**Background**

Builders of small assembly and test machines need a ready-made three-axis linear module stage: a Cartesian unit that carries a tool over a work area. They buy it complete, bolt it into their own guarded machines and run it from their own cabinet. Their fitters must be able to mount and service it without knowing its inside.

**Goals**

- Carry 5 kg, with its centre of mass up to 80 mm in front of the tool face.
- Usable stroke between limit signals: at least 220 mm along the first horizontal axis, 380 mm along the second and 230 mm vertically.
- Speed 500 mm/s horizontally and 250 mm/s vertically, reached within 0.1 s.
- Return to a taught point within ±0.1 mm.
- Leave 80 mm free above the table under the vertical unit, for pallets.
- Hold the load when power fails.
- Take a driven run at full speed into any end of travel without damage.

**Constraints**

- 200 units a year.
- Room, including all movement but not the tool: 750 mm along the first axis, 1,200 mm along the second, 800 mm high.
- Mass at most 55 kg.
- Indoor use. Dry dust and light chips fall from above and must stay out of guides and drives. Greasing must not need covers removed.
- The table takes M6 screws from below, in rows at 125 mm pitch; we may place the rows.
- Tools have four M5 holes on 44 mm (vertical) x 47 mm and 5 mm dowels on 24 x 47 mm.
- Servo drives (3 x 200 V) and controller stand in the buyer's cabinet. All its cables plug in at one place.
- Electrical equipment to IEC 60204-1.
- We are a maker of linear motion units with sheet-metal, turning, milling, assembly and finishing shops. Outside suppliers provide castings, mouldings, profiles, forgings, springs, gears and standard motion parts.

**Design reasoning**

## What the bridge has to move

The first axis, X, carries everything else. I estimate 35 kg with the payload. Rotor, screw and pulleys act like another 30 kg at the carriage. Reaching 500 mm/s in 0.1 s means 5 m/s², so X needs 65 x 5 = 325 N plus friction.

The vertical axis Z lifts about 6 kg: 6 x (9.8 + 2.5) = 74 N. I estimate that its turning parts act like another 20 kg and add 20 x 2.5 = 50 N, so Z needs 124 N plus friction.

With the head at the far end of the beam, the bridge also tries to turn about X. The beam module is 15 kg at 365 mm, the head 11 kg at 640 mm and the far-side parts 3.5 kg at 718 mm. At 5 m/s² that makes 75 N m.

## Choosing the layout inside 750 mm

| Question | Alternative | Why it loses | Chosen |
|---|---|---|---|
| Far end of the beam | Free, carried by X alone | 0.01 mm of give across X's rails, 72 mm apart, becomes 0.09 mm at 640 mm | Passive support rail, 718 mm from X |
| Drive of the bridge | A second motor on the support | 75 N m over guide blocks 100 mm apart is at most 750 N a block, against a rating of 11.4 kN | One motor |
| Thrust | Toothed belt, 120 mm a turn | 1.27 N m x 2π / 0.12 m = 66 N; it would need a reducer | Ball screws |
| X motor | In line with the screw | 604 mm of swept length up to the module's end, plus a 166 mm motor, is 770 mm | Beside the module, by belt |
| Sealing | Bellows | Packed to a fifth of 300 mm at both ends, they add 120 mm to a swept length of 670 mm | Thin steel strip through the carriage |

The beam, Y, lies on its side, so its 135 mm dimension stands upright and Z hangs in front. Its motor also folds back, on top of the beam, because an in-line motor would reach over X's cable chain. Height is less tight: Z keeps its motor in line, within the 56 mm width of its module. Z's lower end stands 94 mm above the table.

## Thrust, speed and stopping

| Axis | Motor and screw | Continuous thrust | Needed | Speed at 3000 rpm |
|---|---|---|---|---|
| X, Y | 400 W, 1.27 N m; 16 x 10 | 1.27 x 2π x 0.9 x 0.97 / 0.01 ≈ 697 N, taken as 690 N | 325 N plus friction on X, less on Y | 500 mm/s |
| Z | 100 W, 0.32 N m; 12 x 5 | 0.32 x 2π x 0.9 / 0.005 ≈ 360 N | 124 N plus friction | 250 mm/s |

X and Y each have a motor of the same type, with the same 24-tooth pulleys, bearings and belt. The belt is 2 x 115 + 24 x 5 = 350 mm long, and the motor slides 2 mm each way in slots to tension it. Each screw has a matched angular contact pair at the drive end and a floating bearing at the other, so heat can lengthen it freely.

Z's load turns its screw back with 59 N x 5 mm / 2π = 0.047 N m. Power-off brakes for motors of this size hold about 0.3 N m, which is ample.

Travel between bumpers is 300, 510 and 281 mm. The limit sensors leave 242, 420 and 257 mm. X then has at least 28 mm to stop in, which takes 500² / (2 x 28) ≈ 4,500 mm/s².

Two polyurethane bumpers of 310 N/mm stand at each end of X and Y. Against 8 J and a peak thrust of 2,070 N they give 9.4 mm of a free 11 mm. Carriage ends sit 5 mm above the module's top, so they pass over the 4 mm strip clamps meanwhile.

## Keeping dust out while the carriage passes

A 0.1 mm strip, 94 mm wide, closes the 80 mm slot of each large module and lies on magnetic tape. Rollers lift it over the carriage's plate and lay it down again. Bent to 50 mm radius it sees 190,000 x 0.1 / (2 x 50) = 190 MPa. With polished edges I count on 540 MPa of endurance. Z has a 0.08 mm strip.

Nipples on the large saddles feed nut and guide blocks through drilled ways. Z's three nipples are jogged in turn behind a plugged port.

## Pieces and processes at 200 a year

| Family | Material | Process | What it asks of the shape |
|---|---|---|---|
| Bases, side covers, sensor rails | 6063-T6 | Extruded, sawn, machined | Constant section; X and Y share a base section, the three large modules a cover section |
| Bearing and end blocks, saddles, sliders, plates, bridge brackets | 6061-T6 | Milled | Corners that a cutter can reach; seats cut together where they must agree |
| Belt and carriage covers, sensor flags | Stainless 304 | Laser, most folded | One thickness, open corners |
| Chain trays, X chain bracket | 5052-H32 | Laser, folded | Bend radius at least the thickness |
| Y chain bracket | 6061-T6 | Laser, tapped | Flat sheet |
| Sealing strips | Spring steel 301 | Cut flat, edges polished | No formed wave |
| Roller frames, rollers | Acetal | Milled, turned | Runs dry on steel axles |
| Axles, bearing spacers | Stainless 303 | Cut or turned from bar | Plain round |

Rail seats are milled after the underside is faced, so bolting down does not bend them. Paired dowels enter one round hole and one slot that points at it: the slot takes up the error in their distance and still sets the angle.

Motors, rails, screws, bearings, belts, coupling, bumpers, sensors, chains and plugs are bought.

## Leads from a moving head to one connector deck

One drag chain runs beside X with a 48 mm bend radius, a second on the beam with 38 mm. Leads are tied to combs at both ends of each chain. They finish in three different plugs on a deck beside X. A 4 mm² earth lead joins the bases of X, Y and Z, with branches to trays and chain brackets. The support rail carries no wiring.

## Building and servicing it

1. Screw rails into each base. Fit the slider, on X, Y and Z with its loose ball nut, then the end blocks and any bearings. Tighten the nut's flange last, near the fixed bearings.
2. On the large modules fit the side covers, saddle, strip and roller frames, then on X and Y the sensors and the belt drive. On Z the motor goes on before the side covers.
3. Bolt X to the table and leave the support loose. Mount the brackets and the beam, run the bridge from end to end, then tighten the support.
4. Screw Z to its adapter and both to the Y carriage. Add Z's sensors, then the chains and leads.

Belts are reached by four screws in their cover, Z's coupling through a lid.

## Check against the brief

| Target | Verdict |
|---|---|
| 5 kg at 80 mm | Met for guides and drives: lifted at 2.5 m/s², 5 x 12.3 x 0.13 m = 8 N m on Z's blocks, 43 mm apart, is 190 N each. At 5 m/s² sideways, 3.3 N m of roll on the 15 mm rail adds about 110 N each. The rating is 4.6 kN. Sag to be tested |
| Stroke 220 / 380 / 230 mm | Met: 242 / 420 / 257 mm |
| Speed, within 0.1 s | Met by calculation; strip friction to be tested |
| ±0.1 mm | To be tested, first with the head at the support end |
| 80 mm free | Met: 94 mm |
| Hold on power failure | Met: about 0.3 against 0.047 N m |
| Driven run into an end | To be tested. On paper each end block screw takes 6.5 kN at the idle ends of X and Y, see below, and 9.7 kN at their drive ends, where the screw's pull lowers the load, against 12 kN. Z is to be tested too |
| 750 x 1,200 x 800 mm | Met: about 670 x 1,070 x 708 mm |
| 55 kg | To be tested; estimate 49 kg |
| Dust | To be tested |
| Greasing | Met: no cover comes off, but Z needs a plug removed and three jogs |
| Table and tool holes | Met: M6 at 125 mm pitch; four M5 on 44 x 47 mm, 5 mm dowel holes on 24 x 47 mm |
| Mounting and service by the buyer's fitters | Not shown: a fitter new to the unit has to try both from the instructions |
| Cables at one place | Met |
| IEC 60204-1 | To be tested: earth continuity and stop circuit |
| 200 a year | The processes suit it; shop hours for about four units a week are still to be worked out |

The end stops are the weakest point. At peak thrust one pair of bumpers pushes with 2 x 310 x 9.4 = 5.8 kN, 45 mm above the end block's seat. With its two M6 screws 10 mm from the tipping edge, each would see 13 kN at an idle end, and they yield at about 12 kN. The idle end blocks of X and Y therefore reach 10 mm further outward, with base and side covers, which loads each screw with 5.8 x 45 / (2 x 20) = 6.5 kN. End plate and side covers, and on X the support's own bumpers, share this load by an unknown amount. At rated thrust each screw sees 4.4 kN there and 7.7 kN at the drive ends. Before release both ends must stand a run at peak thrust. Until that test settles it, the target stays open, and the buyer has to be asked to limit the drives to rated torque near the ends. No answer is in yet.

I also accept the first two of these points; the last two stay open:

- The limit sensors cost 58 mm of X's travel and 90 mm of Y's.
- A strip that is drawn tight reaches 360 MPa, so its slack must be set with care.
- The support has to be aligned on the buyer's table. How flat that table and how parallel the bases must be has to be worked out and agreed with the buyer.
- Z's motor leads hang free in a sleeve. They need a holder between motor and chain bracket, which isn't in the model yet.

design.py (build123d, millimetres) builds the pieces and their assembly, and ends with product, the parts list, where each made piece names the folder of its shop programs. Part 1 of 4:

FILE: design.py
"""Three-axis gantry of strip-sealed ball screw modules: base axis X, support rail, beam Y, vertical axis Z."""
import math
from collections import defaultdict
from types import SimpleNamespace as Sizes

from build123d import *


# A module's pieces are drawn with x along it from its idle end, y across it, and z up from its underside.
XP, XN, YP, YN, ZP, ZN = (1, 0, 0), (-1, 0, 0), (0, 1, 0), (0, -1, 0), (0, 0, 1), (0, 0, -1)
BOTH = (-1, 1)
ABOVE = (Align.CENTER, Align.CENTER, Align.MIN)
BELOW = (Align.CENTER, Align.CENTER, Align.MAX)
CUT = Mode.SUBTRACT

# Metric screws: stainless, class 80, set with medium thread locker in metal
PITCH = {2: 0.4, 3: 0.5, 4: 0.7, 5: 0.8, 6: 1}
CLEARANCE = {2: 2.4, 3: 3.4, 4: 4.5, 5: 5.5, 6: 6.6}
CAP_HEAD = {2: 3.8, 3: 5.5, 4: 7, 5: 8.5, 6: 10}
COUNTERBORE = {3: 6, 4: 7.5, 5: 9.5, 6: 11}
HEX_KEY = {2: 1.5, 3: 2.5, 4: 3, 5: 4, 6: 5}
SMALL_KEY = {3: 2, 4: 2.5, 5: 3}
PRESS = 0.02  # a reamed hole is this much under its pin
DOWEL_SLOT = 1  # one seat of each pair of dowels is a slot, this much longer than wide
LEAD_IN = 0.5
EDGE_BREAK = 0.3  # brushed onto the cut edges of sheets that are too large to tumble
DRILL_POINT = 0.3  # its length, in diameters
PROFILE_PLAY = 0.4  # beside an extruded or sawn face
MILL_CORNER = 5.5

# The four modules: body length, height, and where the carriage stands
# heel: base, side covers and end block reach this far out past x = 0, so that the bumpers' push does not overload the idle end block's screws
# The X and Y sensors at the idle ends are slid out along their rails to where they give the longest stroke
SUPPORT = Sizes(name="Support", length=570, heel=0, height=70, carriage=344, rail=520, cover_screws=(30, 285, 540), sensor_rails=(156, 414), sensors=())
X = Sizes(name="X", length=554, heel=10, height=80, carriage=336, rail=510, cover_screws=(30, 272, 514), sensor_rails=(168, 392), sensors=(149, 397, 427))
Y = Sizes(name="Y", length=764, heel=10, height=80, carriage=412, rail=720, cover_screws=(31, 290, 464, 723), sensor_rails=(162, 576), sensors=(121, 562, 592))
Z = Sizes(name="Z", length=440, height=48, carriage=143, rail=400, cover_screws=(21, 433), sensor_rails=(92, 356), sensors=(92, 340, 372))

# Large modules: base, side covers, ends
HALF = 67.5
SEAT_Z = 12  # rail seats
CHANNEL_Y = 53.5  # between the base's walls
FLOOR_Z = 14
WALL_Z = 31
FLANGE_Y = 60  # the flange that takes the side cover
FLANGE_HEIGHT = 14
GROOVE = 4  # between base and side cover
COVER_HEIGHT, COVER_WALL, COVER_EDGE, COVER_SCREW_UP = 50, 2.5, 1.5, 9
LIP_Y, LIP = 40, 4
COVER_RIB = Sizes(half=3, height=2)  # inside a side cover, for the sensor rails' threads
TAPE_Y, TAPE_WIDTH, TAPE_THICK = 44, 5, 1.5  # magnetic tape under the strip's edges
END_PLATE, END_BLOCK = 10, 20
END_SCREW_Y, END_SCREW_DOWN = 61, 8
BASE_END_SCREWS = {"Support": ((26, 8),), "X": ((51.5, 7), (61, 7)), "Y": ((58, 26),)}
BLOCK_SCREW_Y, BLOCK_SCREW_Z, BLOCK_SHOULDER = 45.5, 42, 17
BLOCK_FIT, BLOCK_PLAY = 0.03, 0.3  # beside an end block that its pocket locates, and beside one that dowels locate
LIP_SCREW_Y, CLAMP_SCREW_Y, CLAMP_THICK = 55, 30, 4
FIXING_Y, FIXING_PITCH = 48.5, 125  # M6 table fixing
STRIP_WIDTH, STRIP_SETTING = 94, 3  # slots under the idle end's clamp set the strip's slack

# Profile rails, to the catalogue; ports: the grease inlets on top of a block's end cap
RAIL_15 = Sizes(width=15, height=15, waist=11, pitch=60, screw=4, hole=4.5, head=7.5, sink=5.3, top=28, gap=4.3, block=34, over=61.4, steel=39.4, along=26, across=26, deep=5, ports=(25, 0))
RAIL_20 = Sizes(width=20, height=17.5, waist=14.6, pitch=60, screw=5, hole=6, head=9.5, sink=8.5, top=30, gap=4.6, block=44, over=77.5, steel=50.5, along=36, across=32, deep=6, ports=(32, 0))
RAIL_MINI = Sizes(width=15, height=10, waist=12.6, pitch=40, screw=3, hole=3.5, head=6, sink=4.5, top=16, gap=4, block=32, over=42.1, steel=26.7, along=20, across=25, deep=4, ports=(17, 12.5))
RAIL_Y, GUIDE_X, SUPPORT_GUIDE_X = 36, 50, 57

# Ball screws with their nuts and bearings (bore, outside, width)
SCREW_16 = Sizes(d=16, lead=10, axis=45, nut=28, nut_body=47, flange=48, flats=40, flange_thick=10, circle=38, angles=(-45, 0, 45), screw=5, fixed=(12, 28, 8), floating=(10, 26, 8),
                 spacer=5, journal=30, drive=10, tip=62, stub=11, groove=9.6, clip=1, lock=(19, 8), sunk=0, head="Button", bolt=20, inlet=(7, 17))
SCREW_12 = Sizes(d=12, lead=5, axis=28, nut=22, nut_body=25, flange=40, flats=24, flange_thick=6, circle=32, angles=(-30, 30), screw=3, fixed=(8, 22, 7), floating=(6, 19, 6),
                 spacer=3.5, journal=24, drive=6, tip=35, stub=8.5, groove=5.7, clip=0.7, lock=(14, 6.5), sunk=3.5, head="Cap", bolt=10, inlet=(15.5, 2))
NUT_FLOAT = 0.4  # in its seat: the nut finds the screw's line, and its flange screws are tightened last, near the fixed bearings
LOCK_SCREW = 3  # the set screw in a bearing lock nut
FLOAT_INSET = 1  # the floating bearing lies this far inside its pocket
RETAINER, RETAINER_THICK, RETAINER_SCREW, RETAINER_NIP = 44, 6, 13, 0.6

# Large carriages
SLIDER_HALF, SLIDER_BODY_Y, SLIDER_WING_Y, SLIDER_WING_Z, SLIDER_BODY_Z, SLIDER_KEEL_Z = 82, 44, 53, 52, 68, 26
KEEL_PLAY = 0.5  # the keel bears on the blocks of one rail only
SUPPORT_SLIDER_HALF, SUPPORT_SLIDER_Z = 90, 57  # it meets its bumpers together with X
RIB_Y, RIB_WIDTH, RIB_HALF, RIB_SCREW_X = 34, 10, 50, 36
# Two bumpers of 310 N/mm stop the peak thrust and a run at full speed (2070 N and 8 J) within their free stroke
BUMPER, BUMPER_Y, BUMPER_DOWN, FREE_STROKE = (20, 25, 6, 8), 34, 23, 11  # diameter, length, stud, stud length
SADDLE = Sizes(half=52, width=HALF, top=22, bar_y=48.5, plate=6.5, plate_x=53, ear_x=71, ear_z=11, ear_screw=(66, 57.5), lift_x=55, hold_x=90, frame_x=104, frame_y=66.7, frame_z=19.5, roof=11, corner=2)
RUNNING_GAP, FRAME_GAP = 0.5, 0.7
NOSE_GAP = CLAMP_THICK + 1  # the ends of a carriage pass over the strip clamps while the bumpers give
TABLE_X, TABLE_Y, TABLE_DOWEL_X = 40, 57, 20  # the carriage's M6 holes and dowels
FLAG_X, FLAG_Z = 32, 15
ROLLER_D, ROLLER_LENGTH, PIN_D, PIN_HOLE = 7, 18, 3, 3.1
ROLLER_Z = ROLLER_D / 2 + 0.6  # clear of the covers' lips
SADDLE.axle = 132.5  # the axles slide in, and the carriage covers keep them there
SADDLE.lift_z = ROLLER_Z
# Strips: lift and foot place the corners of the wave. With polished edges they endure 540 MPa in reversed bending
SADDLE.strip = Sizes(thick=0.1, bend=50, lift=8, foot=1)  # bent to 190 MPa, 360 if it is drawn tight
ROLLER_BAY_Y, BAY_CORNER, BAY_PLAY = 29.7, 3.2, 2
HOOD_THICK, HOOD_TOP, HOOD_SCREW = 0.8, 21.5, (79, 11)

# Greasing: three nipples on a carriage's +y side feed its nut and each end's guide blocks through drilled ways
NIPPLE, WAY_PLUG, WAY_D, PORT_D, PORT_BOSS = 4, 5, 3, 2, 5
CONE_NIPPLE, FUNNEL_NIPPLE = Sizes(flats=6, shank=4), Sizes(flats=5, shank=3, head=2)
NUT_GREASE_X, GUIDE_GREASE_X = -47, GUIDE_X - RAIL_15.ports[0]
Z_NUT_GREASE_X, Z_GREASE_PORT_X = 44, 250  # Z is jogged until each nipple stands behind the plugged port in its side cover

# Belt drives
BELT_PITCH, BELT_WIDTH, PULLEY_TEETH, BELT_CENTRES = 5, 15, 24, 115
PULLEY = Sizes(over=37.05, flange=42, rim=1.5, face=17, hub=28, hub_length=8, length=28, start=34)  # HTD 5M
KEYS = {14: Sizes(width=5, length=20, shaft=3, hub=2.3), 10: Sizes(width=3, length=16, shaft=1.8, hub=1.4)}  # DIN 6885
PLATE_THICK, PLATE_WIDTH, PLATE_REACH, TENSION = 12, 70, 162.5, 2
PLATE_SCREW, PLATE_DOWEL_Y, NUT_POCKET = (20, 24), 33, 5.5
BELT_COVER_DEPTH, BELT_COVER_THICK = 44, 1
POST_D, POST_Y, POST_Z = 8, (-55, 154), 14
MOTOR_60 = Sizes(side=60, flange=8, body=116, length=166, pilot=50, pilot_height=3, circle=70, screw=5, shaft=14, shaft_length=30, relief=19, shield=8, sockets=(-104, -146), outlets=(ZP, ZP))
MOTOR_40 = Sizes(side=44, flange=4, body=81, length=112, pilot=30, pilot_height=2.5, circle=46, screw=4, shaft=8, shaft_length=25, relief=12.3, shield=4, sockets=(-65, -97), outlets=(XP, ZN))
MOTOR_SEAM, MOTOR_RECESS = 0.6, 0.4
# Neither plug enters the other's socket, and their screws lie on different diagonals
POWER_PLUG = Sizes(piece="Motor plug", length=24, width=20, height=14, outlet=8, screw=(8, 7), nose=(12, 7))
ENCODER_PLUG = Sizes(piece="Encoder plug", length=28, width=26, height=14, outlet=8, screw=(9, -8), nose=(9, 8))
MOTOR_PLUGS = (POWER_PLUG, ENCODER_PLUG)

# Bridge brackets
BRACKET_THICK, BRACKET_HALF, FOOT_FRONT, FOOT_REAR, UPRIGHT_X = 15, 65, -52, 106, 3
GUSSET_TOP_X, GUSSET_SLOPE = 61, 85
UPRIGHT_SCREW_Y, GUSSET_SCREW_X, GUSSET_SCREW_Z = (-42.5, 0, 42.5), (40, 88), 35
BEAM_SCREW_Y = {"Support": (-19.5, 50.5), "X": (-55, -30)}
UPRIGHT_DOWEL_Y, BEAM_GAP = 56, 1  # dowels from saddle to foot, upright and beam set Y square to X; the beam clears the foot
ARM_Y, ARM_LENGTH, ARM_WIDTH, ARM_THICK, ARM_SCREW = {"Support": 42.5, "X": -42.5}, 52, 22, 12, 5.5
TRAY_SCREW_X, GUSSET_TRAY_X = (26, 61), 42
TIP_NOTCH = Sizes(half=13, depth=1.5, corner=6.5)  # in the X upright, under the tips of the Y chain's screws

# Z module
Z_HALF, Z_WALL, Z_LIP, Z_LIP_Y, Z_LINES = 28, 2, 3, 12, (36, 42)
Z_SEAT, Z_LEDGE, Z_BASE_WALL = 5, (17, 15), (21.5, 25)
Z_COVER_SCREW_Z, Z_STRIP_WIDTH, Z_TAPE_Y = 20, 36, 15.5
Z_FOOT, Z_CLAMP, Z_CLAMP_SCREW_Y = 14, (3, 13, 1.5), 8.5
Z_FOOT_JOINT = Sizes(m=4, screw=(21, 10.5), dowel=(22, 3.5))
Z_HEAD_JOINT = Sizes(m=5, screw=(21.5, 6), dowel=(22.5, 12.5))
Z_HOUSING, Z_FLANGE, Z_FLANGE_TOP = 62, 18, 52
Z_LID_HALF, Z_LID_THICK, Z_LID_SCREWS = 26, 3, ((5, 11.5), (32, 18))
Z_WINDOW = (18.5, 42, 12)  # onto the coupling and the lock nut
Z_GUIDES, Z_SLIDER_X, Z_SLIDER_HALF, Z_SLIDER_TOP, Z_KEEL = (-39, 4), (-53, 51), 21, 44, (26, 15.5)
Z_RAIL_MIDDLE, Z_TUNNEL_Y, Z_GUIDE_SCREW_Z = 215, 8, 37.5
Z_NECK = Sizes(half=10.5, screw=(13, 5.5), sunk=4.2, dowel_x=21)  # under the whole saddle: four M4 and two dowels 4
Z_RETAINER_THICK, Z_RETAINER_SCREW = 5, (12, 8)
# Two bumpers of 190 N/mm stop 1080 N and 1 J within 7 mm; the upper ones meet the nut's flange, whose screws are sunk
Z_BUMPER, Z_BUMPER_AT = (12, 15, 4, 3.5), (14, SCREW_12.axis)
Z_SADDLE = Sizes(half=27, width=Z_HALF, top=14, bar_y=19, plate=5.5, floor=2.5, plate_x=18, ear_x=34.5, ear_z=6, ear_screw=(31, 23.5), lift_x=0, lift_z=6.5, hold_x=39, frame_x=46, frame_y=27, frame_z=11, roof=9, corner=6)
Z_SADDLE.axle, Z_AXLE_SCREW = 47, 4  # set screws keep the lift rollers' axle in the saddle
Z_SADDLE.strip = Sizes(thick=0.08, bend=30, lift=11.2, foot=1)  # one long wave, bent to 250 MPa, 300 if it is drawn tight
Z_FLAG_X, Z_FLAG_Z = 6, 11
TOOL_X, TOOL_Y, TOOL_DOWEL_X = 22, 23.5, 12  # tool face: four M5, four dowel holes 5 H7
Z_FIXING_X, Z_FIXING_Y, Z_DOWEL_X = (46, 115, 190, 230), 21.5, (70, 160)
ADAPTER_THICK, ADAPTER_HALF, ADAPTER_LENGTH = 16, 52, 285

# Sensors
SENSOR_RAIL = Sizes(length=130, short=80, end=7.5, width=10, height=7, floor=2, lip=1.5, room=6.4, slot=3.4, down=21, z_down=18)
SENSOR = Sizes(ears=13, holes=9.5, ear=3.5, thick=8, height=13.4, slot=5, tail=-17, throat=13, tip=22)
SENSOR_NUT, FLAG_THICK, FLAG_GAP = 3, 0.8, 2
# A flag's tab, along its module from the carriage's middle: it covers a limit sensor from the trip point into the bumper
FLAG_TAB = {"X": (-8, 28), "Y": (-51, 0), "Z": (-3, 20)}
CLIP_SIDE, CLIP_X, CLIP_Z, CLIP_WAY = 19, (269, 559), 13, 4
COVER_CLIP_Y, COVER_CLIP_Z, BRACKET_CLIP = (760, 920), 22, (27, 13)  # on the X belt cover and the Y chain bracket
X_CLIP_X = 452  # on the X base

# Drag chains, their trays and brackets
LINK = Sizes(pitch=25, play=0.2, swivel=48, half=30, inner=25, height=20, bar=2, eye=8, pin=3, end=35, comb=8, lug=3, screws=(18, 29), screw_y=26.5)
COMB_Z, COMB_HALF, COMB_TEETH = (-6.5, -4), 24.75, 6
TIE = Sizes(width=3.6, thick=1.1, lock=6, at=39, straight=42)  # round a comb and its leads
TRAY_THICK, CARRIER_THICK = 3, 5
X_TRAY_X, X_TRAY_WIDTH, X_TRAY_TOP, X_TRAY_SCREWS, X_TRAY_SCREW_Z = (37, 327), 75, 24, (62, 162, 262), 7.5  # along the X module
X_TRAY_NOSE, DECK_X, DECK_Y = 30, (277, 462), (100, 215)  # the tray widens to a deck for the base connectors
Y_TRAY_X, Y_TRAY_Y, Y_TRAY_WALL, Y_TRAY_SLIT = (357, 437), (61, 800), 20, Sizes(at=54, width=4, depth=8)
X_BRACKET_WIDTH, X_BRACKET_REACH, X_BRACKET_HEIGHT, X_BRACKET_SCREWS = 40, 76, 55, (21, 46)
Y_BRACKET_HALF, Y_BRACKET_REACH, RISER = 25, 170, (22, 36)

# Base connectors, screwed to the deck: each has a gland that grips its leads, and a mating face of its own size
POWER_TRUNK = Sizes(piece="Trunk plug", length=60, width=36, height=34, gland=26, neck=16, face=(46, 22), place=Pos(330, 975, X_TRAY_TOP) * Rot(0, 0, 90))
SIGNAL_TRUNK = Sizes(piece="Signal plug", length=60, width=32, height=34, gland=28, neck=16, face=(39, 8.4), place=Pos(392, 975, X_TRAY_TOP) * Rot(0, 0, 90))  # D-sub shell B
SENSOR_TRUNK = Sizes(piece="Sensor plug", length=36, width=20, height=20, gland=15, neck=10, face=(17, 8.4), place=Pos(476, 1000, X_TRAY_TOP) * Rot(0, 0, 180))  # D-sub shell E
TRUNKS, TRUNK_EAR, TRUNK_FOOT = (POWER_TRUNK, SIGNAL_TRUNK, SENSOR_TRUNK), 10, 4

# Earth screws: M4, one lug each and no other job, dry, on spots that are left bare in anodising
LUG = Sizes(ring=8, thick=0.8, barrel=5.6, start=8, end=14)
EARTH_X = {"X": (337, 352, 374), "Y": (622, 642, 662, 682), "Z": 321}  # along the modules' bases
X_TRAY_EARTH, Y_TRAY_EARTH, X_BRACKET_EARTH, Y_BRACKET_EARTH = (285, 95), (579, 14), (28, 41), (63, -16)
POWER_LEAD, ENCODER_LEAD, SENSOR_LEAD, EARTH_LEAD, SLEEVE = 6, 5, 2.8, 4, 12

# Where the modules stand
SPAN, X_SETBACK, BEAM_END, Z_BOTTOM = 718, 8, 8, 94
BRIDGE_X = END_PLATE + SUPPORT.carriage
BEAM_BACK = BRIDGE_X + UPRIGHT_X
BEAM_Z = X.height + SADDLE.top + BRACKET_THICK + BEAM_GAP + HALF
BEAM_TOP = BEAM_Z + HALF
HEAD_Y = BEAM_END + END_PLATE + Y.carriage
ADAPTER_BACK = BEAM_BACK - Y.height - SADDLE.top
SUPPORT.frame = Pos(END_PLATE, HALF, 0)
X.frame = Pos(X_SETBACK + END_PLATE, HALF + SPAN, 0)
Y.frame = Plane((BEAM_BACK, BEAM_END + END_PLATE, BEAM_Z), x_dir=YP, z_dir=XN).location
Z.frame = Plane((ADAPTER_BACK - ADAPTER_THICK, HEAD_Y, Z_BOTTOM), x_dir=ZP, z_dir=XN).location
Y_BRACKET_Z = Z_BOTTOM + ADAPTER_LENGTH - CARRIER_THICK

# A chain starts at its fixed pivot and runs along x to its bend; reach and rise lead to its moving pivot.
# In the loop each link rests on its stop, so the loop keeps its shape under its weight.
X_CHAIN = Sizes(name="X", link="X chain link", links=19, stop=30, start=(282, 895, X_TRAY_TOP + LINK.height / 2), way=XN, reach=-78, rise=130)
Y_CHAIN = Sizes(name="Y", link="Chain link", links=34, stop=36, start=(394, 759, BEAM_TOP + TRAY_THICK + LINK.height / 2), way=YN, reach=350, rise=Y_BRACKET_Z - BEAM_TOP - TRAY_THICK - LINK.height)

# Travel from bumper to bumper
END_ROOM = END_BLOCK + BUMPER[1] + SLIDER_HALF
TRAVEL = {m.name: [END_ROOM - m.carriage, m.length - END_ROOM - m.carriage] for m in (X, Y)}
TRAVEL["Z"] = [Z_FOOT + Z_BUMPER[1] - Z_SLIDER_X[0] - Z.carriage, Z.length - Z_RETAINER_THICK - Z_BUMPER[1] - SCREW_12.flange_thick - Z_SLIDER_X[1] - Z.carriage]
# Working stroke between the limit sensors, as they are set on their rails
STROKE = {m.name: [m.sensors[0] - FLAG_TAB[m.name][0] - m.carriage, m.sensors[-1] - FLAG_TAB[m.name][1] - m.carriage] for m in (X, Y, Z)}


# ---------------------------------------------------------------- features

def facing(point, way):
    return Plane(point, z_dir=way).location


def block(x, y, z, mode=Mode.ADD):
    """A box between limits."""
    spans = [sorted(v) if isinstance(v, tuple) else (-v, v) for v in (x, y, z)]
    with Locations(tuple(a for a, _ in spans)):
        Box(*(b - a for a, b in spans), align=Align.MIN, mode=mode)


def rod(d, start, end, mode=Mode.ADD):
    """A cylinder on the x axis."""
    with Locations(facing((min(start, end), 0, 0), XP)):
        Cylinder(d / 2, abs(end - start), align=ABOVE, mode=mode)


def mirrored(half):
    """A whole outline from its right half."""
    return [*half, *((-p[0], *p[1:]) for p in reversed(half))]


def oblong(u0, u1, v0, v1, radius=0):
    return [(u0, v0, radius), (u1, v0, radius), (u1, v1, radius), (u0, v1, radius)]


def outline(corners):
    """A sketch through corners (u, v) or (u, v, fillet radius)."""
    with BuildSketch(mode=Mode.PRIVATE) as sketch:
        Polygon(*(c[:2] for c in corners), align=None)
        for u, v, radius in (c for c in corners if len(c) > 2 and c[2]):
            fillet(sketch.vertices().sort_by_distance((u, v, 0))[0], radius)
    return sketch.sketch


def prism(plane, corners, start, end, mode=Mode.ADD):
    extrude(plane.offset(start) * outline(corners), amount=end - start, dir=plane.z_dir, mode=mode)


def folded(path, thick, radius):
    """The section of a sheet that lies to the left of a path, bent at each corner to this inside radius."""
    ways = [(Vector(b) - Vector(a)).normalized() for a, b in zip(path, path[1:])]
    near, far = [], []
    for point, a, b in zip(path, [ways[0], *ways], [*ways, ways[-1]]):
        turn = a.cross(b).Z
        radii = (0, 0) if abs(turn) < 1e-9 else (radius + thick, radius) if turn > 0 else (radius, radius + thick)
        across = Vector(point) + Vector(-a.Y - b.Y, a.X + b.X) * (thick / (1 + a.dot(b)))
        near.append((*point, radii[0]))
        far.append((across.X, across.Y, radii[1]))
    return near + far[::-1]


def break_cut_edges(sheet, thick):
    """Both edges of each cut face of a sheet."""
    across = sheet.edges().filter_by(lambda edge: math.isclose(edge.length, thick, abs_tol=1e-6))
    cut_faces = [face for face in sheet.faces() if any(edge in across for edge in face.edges())]
    chamfer([edge for face in cut_faces for edge in face.edges() if edge not in across], EDGE_BREAK)


def drill(points, way, d, depth):
    with Locations(*(facing(p, way) for p in points)):
        Cylinder(d / 2, depth, align=BELOW, mode=CUT)


def cone(points, way, mouth, d):
    with Locations(*(facing(p, way) for p in points)):
        Cone(d / 2, mouth / 2, (mouth - d) / 2, align=BELOW, mode=CUT)


def tap(points, way, m, depth, blind=True):
    drill(points, way, m, depth)
    if blind:
        drill(points, way, m - PITCH[m], depth + 2 * PITCH[m])


def ream(points, way, d, depth, blind=True):
    drill(points, way, d, depth)
    if blind:
        drill(points, way, round(d) - 0.2, depth + 1)


def hole_and_slot(points, way, d, depth, blind=True):
    """Seats for pairs of dowels: a reamed hole locates, and a slot that points at it takes up the error in their distance"""
    for slot, hole in zip(points[::2], points[1::2]):
        ream([hole], way, d, depth, blind)
        with BuildSketch(Plane(slot, x_dir=Vector(hole) - Vector(slot), z_dir=way), mode=Mode.PRIVATE) as sketch:
            SlotCenterToCenter(DOWEL_SLOT, d)
        extrude(sketch.sketch, amount=-depth, mode=CUT)


def counterbore(points, way, m, depth, sunk):
    drill(points, way, CLEARANCE[m], depth)
    drill(points, way, COUNTERBORE[m], sunk)


def countersink(points, way, m, depth):
    """For ISO 10642 heads."""
    drill(points, way, CLEARANCE[m], depth)
    cone(points, way, 2.24 * m, CLEARANCE[m])


def seat(point, way, d, depth):
    """A bored seat with its lead-in."""
    drill([point], way, d, depth)
    cone([point], way, d + 2 * LEAD_IN, d)


def passage(points, way, depth, d=0, tap=0, thread=0):
    """Drilled grease ways; one with a tapped mouth has that thread's core size."""
    return [Sizes(at=p, way=way, depth=depth, d=d or tap - PITCH[tap], tap=tap, thread=thread) for p in points]


def drill_ways(ways):
    for w in ways:
        drill([w.at], w.way, w.d, w.depth)
        if w.tap:
            drill([w.at], w.way, w.tap, w.thread)
            with Locations(facing(w.at, w.way) * Pos(0, 0, -w.depth)):
                Cone(0, w.d / 2, DRILL_POINT * w.d, align=BELOW, mode=CUT)


def grid(xs, ys, zs):
    """All combinations; a plain number stands for itself."""
    xs, ys, zs = (v if isinstance(v, (tuple, list)) else (v,) for v in (xs, ys, zs))
    return [(x, y, z) for x in xs for y in ys for z in zs]


def pair(offset, middle=0):
    return (middle - offset, middle + offset)


def row(middle, pitch, count):
    return [middle + pitch * (k - (count - 1) / 2) for k in range(count)]


# ---------------------------------------------------------------- hole patterns that pieces share

def rail_holes(rail, length, middle=0):
    return row(middle, rail.pitch, int((length - 14) // rail.pitch) + 1)


def guide_holes(rail, xs, ys, z):
    return [p for x in xs for y in ys for p in grid(pair(rail.along / 2, x), pair(rail.across / 2, y), z)]


def nut_holes(screw, x, axis):
    radius = screw.circle / 2
    return [(x, s * radius * math.cos(a), axis + radius * math.sin(a)) for s in BOTH for a in map(math.radians, screw.angles)]


def motor_holes(motor, x, y=0, z=0):
    offset = motor.circle / 2 * math.cos(math.radians(45))
    return grid(x, pair(offset, y), pair(offset, z))


def base_end_holes(module, x):
    return [(x, s * y, z) for y, z in BASE_END_SCREWS[module.name] for s in BOTH]


def end_plate_screws(module, x):
    return base_end_holes(module, x) + grid(x, pair(END_SCREW_Y), module.height - END_SCREW_DOWN)


def sensor_rail_holes(module):
    length = SENSOR_RAIL.short if module is Z else SENSOR_RAIL.length
    return [x for middle in module.sensor_rails for x in pair(length / 2 - SENSOR_RAIL.end, middle)]


def table_dowels(z, x=0):
    return [(x + s * TABLE_DOWEL_X, s * TABLE_Y, z) for s in BOTH]


def z_dowels(z):
    return [(x, s * Z_FIXING_Y, z) for x, s in zip(Z_DOWEL_X, BOTH)]


def tool_dowels():
    return grid(pair(TOOL_DOWEL_X), pair(TOOL_Y), Z_SADDLE.top)


def neck_screws(z):
    return grid(pair(Z_NECK.screw[0]), pair(Z_NECK.screw[1]), z)


def neck_dowels(z):
    return grid(pair(Z_NECK.dowel_x), 0, z)


def lift_axles(s):
    """Two in a large saddle, one in the middle of Z's."""
    return sorted(set(pair(s.lift_x)))


def plate_dowels(x, axis=0):
    return grid(x, pair(PLATE_DOWEL_Y), axis)


def thrust_dowels(x):
    """They carry the screw's thrust and the bumpers' load from an end block into the base."""
    return grid(x, pair(RAIL_Y), SEAT_Z)


def z_end_screws(joint, x):
    return grid(x, pair(joint.screw[0]), joint.screw[1])


def z_end_dowels(joint, x):
    return grid(x, pair(joint.dowel[0]), joint.dowel[1])


def z_lid_holes(z, start=0):
    return [(start + x, s * y, z) for x, y in Z_LID_SCREWS for s in BOTH]


def cover_screw_z(module):
    return module.height - COVER_HEIGHT + COVER_SCREW_UP


def upright_height(module):
    return BEAM_TOP - module.height - SADDLE.top - BRACKET_THICK


def x_bracket_z():
    return X_CHAIN.start[2] + X_CHAIN.rise + LINK.height / 2


def beam_dowel_y(module):
    return sum(BEAM_SCREW_Y[module.name]) / 2


def base_earth(module):
    """The earth screws of a module's base, and the way they face."""
    xs = EARTH_X[module.name]
    return (grid(xs, HALF, X_TRAY_SCREW_Z), YP) if module is X else (grid(xs, pair(Z_FIXING_Y) if module is Z else -RAIL_Y, 0), ZN)


# ---------------------------------------------------------------- grease ways

def saddle_ways():
    """From the nipples in to the slider's +y rib; the first one is the nut's."""
    xs, z = (NUT_GREASE_X, *pair(GUIDE_GREASE_X)), (RUNNING_GAP + SADDLE.plate) / 2
    return [*passage(grid(xs, HALF, z), YP, HALF - RIB_Y + WAY_D, tap=NIPPLE, thread=6), *passage(grid(xs, RIB_Y, RUNNING_GAP), ZN, z - RUNNING_GAP, WAY_D)]


def slider_ways():
    """Down the rib and across; then down to the four blocks, and along to the nut's flange."""
    xs, top, under = pair(GUIDE_GREASE_X), X.height + RUNNING_GAP, SEAT_Z + RAIL_15.top
    y, z = SCREW_16.inlet[0], SCREW_16.axis + SCREW_16.inlet[1]
    return [*(w for s in BOTH for w in passage(grid(xs, s * SLIDER_BODY_Y, z), (0, s, 0), SLIDER_BODY_Y + 1, tap=WAY_PLUG, thread=6.5)),
            *passage([(NUT_GREASE_X, SLIDER_BODY_Y, z)], YP, SLIDER_BODY_Y - y + 2, tap=WAY_PLUG, thread=6.5),
            *passage(grid((NUT_GREASE_X, *xs), RIB_Y, top), ZP, top - z, WAY_D), *passage(grid(xs, pair(RAIL_Y), under), ZN, z - under, WAY_D),
            *passage([(-SLIDER_HALF, y, z)], XN, SLIDER_HALF + NUT_GREASE_X, WAY_D)]


def support_slider_ways():
    xs, top, under = pair(GUIDE_GREASE_X), SUPPORT.height + RUNNING_GAP, SEAT_Z + RAIL_20.top
    z = (under + SUPPORT_SLIDER_Z) / 2
    return [*passage(grid(xs, SLIDER_BODY_Y, z), YP, SLIDER_BODY_Y + 2, tap=WAY_PLUG, thread=6.5),
            *passage(grid(xs, RIB_Y, top), ZP, top - z, WAY_D), *passage(grid(xs, 0, under), ZN, z - under, WAY_D)]


def z_slider_ways():
    """From the nipples down to the two blocks, and along to the nut's flange."""
    (port_x, port_y), under, end = RAIL_MINI.ports, Z_SEAT + RAIL_MINI.top, Z_SLIDER_X[1]
    xs, y, z = (Z_GUIDES[0] + port_x, Z_GUIDES[1] - port_x), SCREW_12.inlet[0], SCREW_12.axis + SCREW_12.inlet[1]
    return [*(w for x, inner in ((xs, port_y), (Z_NUT_GREASE_X, y)) for w in passage(grid(x, Z_SLIDER_HALF, z), YP, Z_SLIDER_HALF - inner + 1.5, tap=NIPPLE, thread=4.2)),
            *passage(grid(xs, port_y, under), ZN, z - under, PORT_D), *passage([(end, y, z)], XP, end - Z_NUT_GREASE_X, PORT_D)]


# ---------------------------------------------------------------- large modules

def base_section(module, stock=0):
    """The extrusion's outline and voids; stock is left on the faces that are milled."""
    inner, under_cover = HALF - COVER_WALL, module.height - COVER_HEIGHT
    flange = [(inner, under_cover + FLANGE_HEIGHT), (FLANGE_Y, under_cover + FLANGE_HEIGHT)]
    if module is SUPPORT:
        edge = RAIL_20.width / 2 + 0.05 - stock
        half = [(inner, -stock), *flange, (FLANGE_Y, FLOOR_Z), (edge, FLOOR_Z), (edge, SEAT_Z + stock)]
        voids = [(12, 21, 3.5, 9), (31, 40, 3.5, 9), (55, 61.5, 3.5, 10)]
    else:
        edge = RAIL_Y - RAIL_15.width / 2 + stock
        half = [(HALF, -stock), (HALF, under_cover - GROOVE), (HALF - GROOVE, under_cover - GROOVE), (HALF - GROOVE, under_cover), (inner, under_cover), *flange, (FLANGE_Y, WALL_Z),
                (CHANNEL_Y - stock, WALL_Z), (CHANNEL_Y - stock, SEAT_Z + stock), (edge, SEAT_Z + stock), (edge, FLOOR_Z)]
        voids = [(2, 13, 3.5, 9), (17, 28, 3.5, 9), (57, 64, 13, 21)]
    return mirrored(half), [oblong(s * a, s * b, low, high, 1) for a, b, low, high in voids for s in BOTH]


def along_beam(module, y):
    """Where a place on a module's upright lies along Y."""
    return module.frame.position.Y + y - Y.frame.position.Y


def base_dowels(module):
    uprights = [along_beam(m, beam_dowel_y(m)) for m in (SUPPORT, X)] if module is Y else []
    return thrust_dowels((END_BLOCK / 2, module.length - END_BLOCK / 2, *uprights))


def make_base(module):
    section, voids = base_section(module)
    length, middle = module.length, module.length / 2
    with BuildPart() as base:
        prism(Plane.YZ, section, -module.heel, length)
        for void in voids:
            prism(Plane.YZ, void, -module.heel, length, CUT)
        pocket = END_BLOCK + (MILL_CORNER + 0.5 if module is SUPPORT else 1)
        for end in (0, length):  # seats of the end blocks
            prism(Plane.XY, oblong(end - pocket, end + pocket, -CHANNEL_Y, CHANNEL_Y, MILL_CORNER), SEAT_Z, FLOOR_Z, CUT)
        rail, rows = (RAIL_20, 0) if module is SUPPORT else (RAIL_15, pair(RAIL_Y))
        tap(grid(rail_holes(rail, module.rail, middle), rows, SEAT_Z), ZP, rail.screw, SEAT_Z, blind=False)
        tap(grid(pair(middle - END_BLOCK / 2, middle), pair(BLOCK_SCREW_Y), SEAT_Z), ZP, 6, SEAT_Z, blind=False)
        if module is not SUPPORT:
            hole_and_slot(base_dowels(module), ZP, 5, SEAT_Z, blind=False)
        if module is Y:
            fixings = [along_beam(m, y) for m in (SUPPORT, X) for y in BEAM_SCREW_Y[m.name]]
        else:
            fixings = row(middle, FIXING_PITCH, 4)
        tap(grid(fixings, pair(FIXING_Y), FLOOR_Z), ZP, 6, FLOOR_Z, blind=False)
        for s in BOTH:
            tap(grid(module.cover_screws, s * (HALF - COVER_WALL), cover_screw_z(module)), (0, s, 0), 3, HALF - COVER_WALL - FLANGE_Y, blind=False)
        tap(base_end_holes(module, -module.heel), XN, 4, 12)
        if module is SUPPORT:
            tap(base_end_holes(module, length), XP, 4, 12)
        if module is X:
            tap(grid(X_TRAY_SCREWS, HALF, X_TRAY_SCREW_Z), YP, 4, 9)
            tap(*base_earth(X), 4, 9)
        if module is Y:
            tap(*base_earth(Y), 4, SEAT_Z, blind=False)
    return base.part


def cover_rib(wall, z):
    low, high = pair(COVER_RIB.half, z)
    return [(wall, high), (wall - COVER_RIB.height, high), (wall - COVER_RIB.height, low), (wall, low)]


def side_cover_section():
    """With z = 0 on the module's top face."""
    inner, (a, b) = HALF - COVER_WALL, pair(TAPE_WIDTH / 2, TAPE_Y)
    hem = PROFILE_PLAY - COVER_HEIGHT
    return [(LIP_Y, -LIP), (inner, -LIP), *cover_rib(inner, -SENSOR_RAIL.down), (inner, hem), (HALF, hem), (HALF, -COVER_EDGE), (HALF - COVER_EDGE, 0), (b, 0), (b, -TAPE_THICK), (a, -TAPE_THICK), (a, 0), (LIP_Y, 0)]


def cover_span(module):
    """Where the middle of a large module's side covers lies along it, and half the length they close."""
    return (module.length - module.heel) / 2, (module.length + module.heel) / 2


def make_side_cover(module):
    """Drawn about its middle; turned end for end it serves on the sensors' side."""
    middle, half = cover_span(module)
    with BuildPart() as cover:
        prism(Plane.YZ, side_cover_section(), *pair(half - PROFILE_PLAY))
        countersink(grid(pair(half - END_BLOCK / 2), LIP_SCREW_Y, 0), ZP, 4, LIP)
        countersink(grid([x - middle for x in module.cover_screws], HALF, COVER_SCREW_UP - COVER_HEIGHT), YP, 3, COVER_WALL)
        tap(grid([middle - x for x in sensor_rail_holes(module)], HALF, -SENSOR_RAIL.down), YP, 3, COVER_WALL + COVER_RIB.height, blind=False)
    return cover.part


def make_end_plate(module):
    top, step = module.height, module.height - COVER_HEIGHT
    if module is SUPPORT:
        side = [(HALF - COVER_WALL, 0), (HALF - COVER_WALL, step, 1.7), (HALF, step)]
    else:
        side = [(HALF, 0), (HALF, step - GROOVE), (HALF - GROOVE, step - GROOVE, 1.7), (HALF - GROOVE, step, 1.7), (HALF, step)]
    with BuildPart() as plate:
        prism(Plane.YZ, mirrored([*side, (HALF, top - COVER_EDGE), (HALF - COVER_EDGE, top)]), -END_PLATE, 0)
        counterbore(end_plate_screws(module, -END_PLATE), XN, 4, END_PLATE, 4.4)
    return plate.part


def end_block_body(module, bumper_face, heel=0):
    """What all end blocks share: they stand in the base's channel and carry the covers' lips, the strip clamp and two bumpers."""
    top, play = module.height, BLOCK_FIT if module is SUPPORT else BLOCK_PLAY
    foot, wide, crown, shoulder = CHANNEL_Y - play, HALF - COVER_WALL - PROFILE_PLAY, LIP_Y - PROFILE_PLAY, top - BLOCK_SHOULDER
    prism(Plane.YZ, mirrored([(foot, SEAT_Z), (foot, shoulder, MILL_CORNER), (wide, shoulder), (wide, top - LIP), (crown, top - LIP), (crown, top)]), -heel, END_BLOCK)
    counterbore(grid(END_BLOCK / 2, pair(BLOCK_SCREW_Y), top - LIP), ZP, 6, top, top - LIP - BLOCK_SCREW_Z)
    tap(grid(END_BLOCK / 2 - heel, pair(LIP_SCREW_Y), top - LIP), ZP, 4, 9.5)
    tap(grid(END_BLOCK / 2, pair(CLAMP_SCREW_Y), top), ZP, 4, 10)
    tap(grid(bumper_face, pair(BUMPER_Y), top - BUMPER_DOWN), XP if bumper_face else XN, BUMPER[2], BUMPER[3] + 2)


def make_end_block(module):
    with BuildPart() as end:
        end_block_body(module, END_BLOCK, module.heel)
        tap(grid(-module.heel, pair(END_SCREW_Y), module.height - END_SCREW_DOWN), XN, 4, 12)
        if module is not SUPPORT:  # pocket for the floating 6000 bearing
            seat((END_BLOCK, 0, SCREW_16.axis), XP, SCREW_16.floating[1], FLOAT_INSET + SCREW_16.stub + 2)
            ream(thrust_dowels(END_BLOCK / 2), ZN, 5 - PRESS, 10)
    return end.part


def make_bearing_block():
    axis, (_, outside, width) = SCREW_16.axis, SCREW_16.fixed
    with BuildPart() as end:
        end_block_body(X, 0)
        seat((0, 0, axis), XN, outside, 2 * width)  # for two 7001 bearings
        drill([(0, 0, axis)], XN, outside - 5, END_BLOCK)
        tap(grid(0, pair(RETAINER_SCREW), pair(RETAINER_SCREW, axis)), XN, 4, 9)
        tap(grid(END_BLOCK, pair(PLATE_SCREW[0]), pair(PLATE_SCREW[1], axis)), XP, 5, 11)
        ream(plate_dowels(END_BLOCK, axis), XP, 5 - PRESS, 7)
        ream(thrust_dowels(END_BLOCK / 2), ZN, 5 - PRESS, 10)
    return end.part


def make_retainer():
    """Clamps the outer rings of the fixed bearings"""
    with BuildPart() as retainer:
        prism(Plane.YZ, oblong(*pair(RETAINER / 2), *pair(RETAINER / 2), 4), -RETAINER_THICK, -RETAINER_NIP)
        rod(SCREW_16.fixed[1] - 0.4, -RETAINER_NIP, 0)  # only this land bears, whatever the rings' width
        drill([(0, 0, 0)], XP, SCREW_16.fixed[1] - 5, RETAINER_THICK)
        countersink(grid(-RETAINER_THICK, pair(RETAINER_SCREW), pair(RETAINER_SCREW)), XN, 4, RETAINER_THICK)
    return retainer.part


def make_spacer(screw):
    """Between the inner rings and the lock nut"""
    bore = screw.fixed[0]
    with BuildPart() as spacer:
        Cylinder(bore / 2 + 2, screw.spacer, align=ABOVE)
        Hole(bore / 2 + 0.05)
    return spacer.part


def slider_ribs(start, top):
    """The two ribs that reach up between the covers' lips to the saddle."""
    for s in BOTH:
        block(RIB_HALF, pair(RIB_WIDTH / 2, s * RIB_Y), (start, top))
    tap(grid(pair(RIB_SCREW_X), pair(RIB_Y), top), ZP, 5, 12)
    ream(grid(0, pair(RIB_Y), top), ZP, 5 - PRESS, 7)


def make_slider():
    """Joins four guide blocks, the ball nut and the saddle"""
    screw, under = SCREW_16, SEAT_Z + RAIL_15.top
    with BuildPart() as slider:
        keel, body = RAIL_Y - RAIL_15.block / 2, SLIDER_BODY_Y
        section = [(keel, SLIDER_KEEL_Z), (keel, under), (SLIDER_WING_Y, under), (SLIDER_WING_Y, SLIDER_WING_Z), (body, SLIDER_WING_Z), (body, SLIDER_BODY_Z)]
        prism(Plane.YZ, mirrored(section), -SLIDER_HALF, SLIDER_HALF)
        block(SLIDER_HALF, (-keel, KEEL_PLAY - keel), (SLIDER_KEEL_Z, under), CUT)
        slider_ribs(SLIDER_BODY_Z, X.height + RUNNING_GAP)
        counterbore(guide_holes(RAIL_15, pair(GUIDE_X), pair(RAIL_Y), SLIDER_BODY_Z), ZP, 4, SLIDER_BODY_Z - under, SLIDER_BODY_Z - SLIDER_WING_Z)
        drill([(SLIDER_HALF, 0, screw.axis)], XP, screw.d + 4, 2 * SLIDER_HALF)
        seat((-SLIDER_HALF, 0, screw.axis), XN, screw.nut + NUT_FLOAT, screw.nut_body + 1)
        tap(nut_holes(screw, -SLIDER_HALF, screw.axis), XN, screw.screw, 12)
        drill_ways(slider_ways())
    return slider.part


def make_support_slider():
    """Joins two guide blocks and the saddle"""
    under = SEAT_Z + RAIL_20.top
    with BuildPart() as slider:
        block(SUPPORT_SLIDER_HALF, SLIDER_BODY_Y, (under, SUPPORT_SLIDER_Z))
        slider_ribs(SUPPORT_SLIDER_Z, SUPPORT.height + RUNNING_GAP)
        drill(guide_holes(RAIL_20, pair(SUPPORT_GUIDE_X), (0,), SUPPORT_SLIDER_Z), ZP, CLEARANCE[5], SUPPORT_SLIDER_Z - under)
        drill_ways(support_slider_ways())
    return slider.part


def saddle_bars(s, ear_y, flag_x, flag_z):
    """The two side bars between which the strip passes, with ears for the roller frames. z = 0 is the module's top face."""
    for side in BOTH:
        block(s.half, (side * s.bar_y, side * s.width), (RUNNING_GAP, s.top))
        block(s.ear_x, (side * s.bar_y, side * ear_y), (RUNNING_GAP, s.ear_z))
        drill(grid(lift_axles(s), side * ear_y, s.lift_z), (0, side, 0), PIN_HOLE, ear_y - s.bar_y)
        if s is Z_SADDLE:
            tap(grid(lift_axles(s), side * ear_y, s.lift_z), (0, side, 0), Z_AXLE_SCREW, Z_AXLE_SCREW + 1)
    tap(grid(pair(s.ear_screw[0]), pair(s.ear_screw[1]), s.ear_z), ZP, 3, s.ear_z, blind=False)
    for side in BOTH:
        tap(grid(pair(flag_x), side * s.width, flag_z), (0, side, 0), 3, 6.2)


def make_saddle():
    s = SADDLE
    with BuildPart() as saddle:
        block(s.plate_x, s.bar_y, (RUNNING_GAP, s.plate))
        for end, side, _ in grid(BOTH, BOTH, 0):  # bays of the lift rollers
            prism(Plane.XY, oblong(end * (s.lift_x - ROLLER_D / 2 - BAY_PLAY), end * s.ear_x, side * ROLLER_BAY_Y, side * s.bar_y, BAY_CORNER), 0, s.plate, CUT)
        saddle_bars(s, s.width - 1, FLAG_X, FLAG_Z)
        tap(grid(pair(TABLE_X), pair(TABLE_Y), s.top), ZP, 6, s.top, blind=False)
        ream(table_dowels(s.top), ZP, 5 - PRESS, 7)
        countersink(grid(pair(RIB_SCREW_X), pair(RIB_Y), s.plate), ZP, 5, s.plate)
        hole_and_slot(grid(0, pair(RIB_Y), s.plate), ZP, 5, s.plate, blind=False)
        drill_ways(saddle_ways())
    return saddle.part


def make_roller():
    """Lifts the strip, or lays it down again"""
    with BuildPart() as roller:
        Cylinder(ROLLER_D / 2, ROLLER_LENGTH, align=ABOVE)
        chamfer(roller.edges().filter_by(GeomType.CIRCLE), 0.3)
        Hole(PIN_HOLE / 2)
    return roller.part


def make_roller_axle(s):
    """Carries two strip rollers"""
    with BuildPart() as axle:
        rod(PIN_D, *pair(s.axle / 2))
    return axle.part


def make_roller_frame(s):
    """Carries the hold-down rollers at one end of a saddle."""
    start, bay_end = s.half + 0.2, s.hold_x + ROLLER_D / 2 + 1.2
    with BuildPart() as frame:
        prism(Plane.XY, [(start, -s.frame_y), (s.frame_x, -s.frame_y, s.corner), (s.frame_x, s.frame_y, s.corner), (start, s.frame_y)], FRAME_GAP, s.frame_z)
        block((start, s.ear_x + 0.2), s.frame_y, (0, s.ear_z), CUT)
        room = [(s.bar_y, start), (s.bar_y, bay_end, 2.2)]
        if s is SADDLE:  # a rib keeps the two rollers apart
            room += [(ROLLER_BAY_Y, bay_end, 2.2), (ROLLER_BAY_Y, s.hold_x + PIN_D / 2 + 0.5)]
        prism(Plane.XY, [(c[1], c[0], *c[2:]) for c in mirrored(room)], 0, s.roof, CUT)
        screws = grid(s.ear_screw[0], pair(s.ear_screw[1]), s.frame_z)
        drill(screws, ZP, CLEARANCE[3], s.frame_z - s.ear_z)
        if s is SADDLE:
            drill(screws, ZP, COUNTERBORE[3], 3.5)
            block((END_ROOM - END_BLOCK - FREE_STROKE, s.frame_x), s.frame_y, (0, NOSE_GAP), CUT)
            for side in BOTH:
                drill([(s.hold_x, side * s.frame_y, ROLLER_Z)], (0, side, 0), PIN_HOLE, s.frame_y - s.bar_y)
                tap([(HOOD_SCREW[0], side * s.frame_y, HOOD_SCREW[1])], (0, side, 0), 4, 11)
        else:  # the strip presses the axle into this slot
            prism(Plane.XY, oblong(*pair(PIN_D / 2 + 0.1, s.hold_x), *pair(s.axle / 2 + 1.5), PIN_HOLE / 2), 0, ROLLER_Z + PIN_D / 2, CUT)
    return frame.part


def make_carriage_cover():
    """A stainless hood over one roller frame."""
    t, start, end = HOOD_THICK, SADDLE.half + 0.2, SADDLE.frame_x + 1
    with BuildPart() as hood:
        prism(Plane.YZ, folded([(HALF, 1), (HALF, HOOD_TOP), (-HALF, HOOD_TOP), (-HALF, 1)], t, t), start, end - 2 * t)
        prism(Plane.XZ, folded([(end, NOSE_GAP), (end, HOOD_TOP), (start, HOOD_TOP)], t, t), 2 * t - HALF, HALF - 2 * t)
        drill([(HOOD_SCREW[0], HALF, HOOD_SCREW[1])], YP, CLEARANCE[4], 2 * HALF)
    return hood.part


def make_strip(module):
    """The sealing strip as it lies: flat on the lips, and over the lift rollers inside the carriage."""
    if module is Z:
        s, width, ends = Z_SADDLE, Z_STRIP_WIDTH, (Z_CLAMP[0], Z.length + 2 * Z_LID_SCREWS[0][0])
        holes, screw = grid(sum(Z_CLAMP[:2]) / 2, pair(Z_CLAMP_SCREW_Y), 0) + z_lid_holes(0, Z.length)[:2], 3
    else:
        s, width, ends = SADDLE, STRIP_WIDTH, (0, module.length)
        holes, screw = grid((END_BLOCK / 2, module.length - END_BLOCK / 2), pair(CLAMP_SCREW_Y), 0), 4
    low = pair(s.hold_x + s.strip.foot, module.carriage)
    path = [(ends[0], 0), (low[0], 0), *((module.carriage + x, s.strip.lift) for x in lift_axles(s)), (low[1], 0), (ends[1], 0)]
    with BuildPart() as strip:
        prism(Plane.XZ, folded(path, s.strip.thick, s.strip.bend), -width / 2, width / 2)
        with BuildSketch():
            with Locations(*holes[:2]):
                SlotCenterToCenter(STRIP_SETTING, CLEARANCE[screw])
        extrude(amount=s.strip.thick, mode=CUT)
        drill(holes[2:], ZN, CLEARANCE[screw], s.strip.thick)
    return strip.part


def make_strip_clamp():
    with BuildPart() as clamp:
        prism(Plane.XY, oblong(*pair(END_BLOCK / 2), *pair(STRIP_WIDTH / 2), 2), 0, CLAMP_THICK)
        countersink(grid(0, pair(CLAMP_SCREW_Y), CLAMP_THICK), ZP, 4, CLAMP_THICK)
    return clamp.part


# ---------------------------------------------------------------- belt housings (origin on the screw's axis, the motor toward +y)

def slots(points, width, start, end):
    """Slots along y, in which the motor slides to tension the belt."""
    with BuildSketch(Plane.YZ.offset(start), mode=Mode.PRIVATE) as sketch:
        with Locations(*(p[1:] for p in points)):
            SlotCenterToCenter(2 * TENSION, width)
    extrude(sketch.sketch, amount=end - start, mode=CUT)

def make_motor_plate():
    screws = motor_holes(MOTOR_60, 0, BELT_CENTRES)  # 60-frame servo flange: pilot 50, four holes on a 70 circle
    with BuildPart() as plate:
        block((0, PLATE_THICK), (-HALF, PLATE_REACH), PLATE_WIDTH / 2)
        drill([(PLATE_THICK, 0, 0)], XP, 30, PLATE_THICK)
        slots([(0, BELT_CENTRES, 0)], MOTOR_60.pilot + 0.1, 0, PLATE_THICK)
        slots(screws, CLEARANCE[5], 0, PLATE_THICK)
        for _, y, z in screws:  # pockets that keep the nuts from turning
            prism(Plane.YZ, oblong(*pair(4.7 + TENSION, y), *pair(4.1, z), 2.2), PLATE_THICK - NUT_POCKET, PLATE_THICK, CUT)
        counterbore(grid(PLATE_THICK, pair(PLATE_SCREW[0]), pair(PLATE_SCREW[1])), XP, 5, PLATE_THICK, 5.4)
        counterbore(grid(0, POST_Y, pair(POST_Z)), XN, 4, PLATE_THICK, 4.4)
        hole_and_slot(plate_dowels(0), XN, 5, 6)
    return plate.part


def make_cover_post():
    """Carries the belt cover"""
    length = BELT_COVER_DEPTH - BELT_COVER_THICK
    with BuildPart() as post:
        Cylinder(POST_D / 2, length, align=ABOVE)
        chamfer(post.edges().filter_by(GeomType.CIRCLE), 0.3)
        tap([(0, 0, length)], ZP, 4, 11)
        tap([(0, 0, 0)], ZN, 4, 11)
    return post.part


def make_belt_cover(brushed=True):
    t, deep, wide, rim = BELT_COVER_THICK, BELT_COVER_DEPTH, PLATE_WIDTH / 2, 0.2
    with BuildPart() as ends:
        prism(Plane.XY, folded([(rim, -HALF), (deep, -HALF), (deep, PLATE_REACH), (rim, PLATE_REACH)], t, t), 2 * t - wide, wide - 2 * t)
        if brushed:
            break_cut_edges(ends, t)
    with BuildPart() as cover:
        prism(Plane.XZ, folded([(rim, -wide), (deep, -wide), (deep, wide), (rim, wide)], t, t), 2 * t - PLATE_REACH, HALF - 2 * t)
        if brushed:
            break_cut_edges(cover, t)
        add(ends.part)
        drill(grid(deep, POST_Y, pair(POST_Z)), XP, CLEARANCE[4], t)
    return cover.part


# ---------------------------------------------------------------- bridge brackets (origin over the carriage's middle, z = 0 on top of the foot)

def foot_screws(z):
    return grid(UPRIGHT_X + BRACKET_THICK / 2, UPRIGHT_SCREW_Y, z), grid(GUSSET_SCREW_X, 0, z)


def upright_screws(module, x):
    """For the gusset, the tray arm and the beam."""
    top = upright_height(module)
    return grid(x, 0, (GUSSET_SCREW_Z, top - GUSSET_SCREW_Z)), grid(x, pair(ARM_SCREW, ARM_Y[module.name]), top - ARM_THICK / 2), grid(x, BEAM_SCREW_Y[module.name], pair(FIXING_Y, top - HALF))


def upright_dowels(z):
    return grid(UPRIGHT_X + BRACKET_THICK / 2, pair(UPRIGHT_DOWEL_Y), z)


def beam_dowels(module):
    return grid(UPRIGHT_X, beam_dowel_y(module), pair(RAIL_Y, upright_height(module) - HALF))


def make_bracket_foot():
    with BuildPart() as foot:
        block((FOOT_FRONT, FOOT_REAR), BRACKET_HALF, (-BRACKET_THICK, 0))
        counterbore(grid(pair(TABLE_X), pair(TABLE_Y), 0), ZP, 6, BRACKET_THICK, 6.5)
        for screws in foot_screws(-BRACKET_THICK):
            counterbore(screws, ZN, 6, BRACKET_THICK, 6.5)
        hole_and_slot(table_dowels(-BRACKET_THICK), ZN, 5, 6)
        ream(upright_dowels(0), ZP, 5 - PRESS, BRACKET_THICK, blind=False)
    return foot.part


def make_upright(module):
    top = upright_height(module)
    gusset, arm, beam = upright_screws(module, UPRIGHT_X)
    with BuildPart() as upright:
        block((UPRIGHT_X, UPRIGHT_X + BRACKET_THICK), BRACKET_HALF, (0, top))
        tap(foot_screws(0)[0], ZN, 6, 14)
        counterbore(gusset, XN, 6, BRACKET_THICK, 6.5)
        counterbore(arm, XN, 4, BRACKET_THICK, 4.4)
        drill(beam, XN, CLEARANCE[6], BRACKET_THICK)
        hole_and_slot(upright_dowels(0), ZN, 5, 6)
        ream(beam_dowels(module), XN, 5 - PRESS, 7)
        if module is X:
            tap(grid(UPRIGHT_X + BRACKET_THICK / 2, BRACKET_HALF, [x_bracket_z() + z - BEAM_TOP + top for z in X_BRACKET_SCREWS]), YP, 4, 9)
            middle = Y_CHAIN.start[1] + sum(LINK.screws) / 2 - X.frame.position.Y
            notch = oblong(*pair(TIP_NOTCH.half, middle), top - TIP_NOTCH.depth, top + BRACKET_THICK, TIP_NOTCH.corner)
            prism(Plane.YZ, notch, UPRIGHT_X + BRACKET_THICK / 2, UPRIGHT_X + BRACKET_THICK, CUT)
    return upright.part


def make_gusset(module):
    top, front = upright_height(module), UPRIGHT_X + BRACKET_THICK
    with BuildPart() as gusset:
        prism(Plane.XZ, [(front, 0), (FOOT_REAR, 0), (FOOT_REAR, top - GUSSET_SLOPE, 30), (GUSSET_TOP_X, top), (front, top)], *pair(BRACKET_THICK / 2))
        tap(foot_screws(0)[1], ZN, 6, 14)
        tap(upright_screws(module, front)[0], XN, 6, 14)
        tap([(GUSSET_TRAY_X, 0, top)], ZP, 3, 8)
    return gusset.part


def make_tray_arm():
    """Carries the chain tray behind an upright"""
    front = UPRIGHT_X + BRACKET_THICK
    with BuildPart() as arm:
        block((front, front + ARM_LENGTH), ARM_WIDTH / 2, (-ARM_THICK, 0))
        tap(grid(front, pair(ARM_SCREW), -ARM_THICK / 2), XN, 4, 11)
        tap(grid(TRAY_SCREW_X, 0, 0), ZP, 3, ARM_THICK, blind=False)
    return arm.part


# ---------------------------------------------------------------- Z module

def riser_screws(z):
    return grid(ADAPTER_LENGTH - CARRIER_THICK - RISER[1] + 10, pair(14), z)
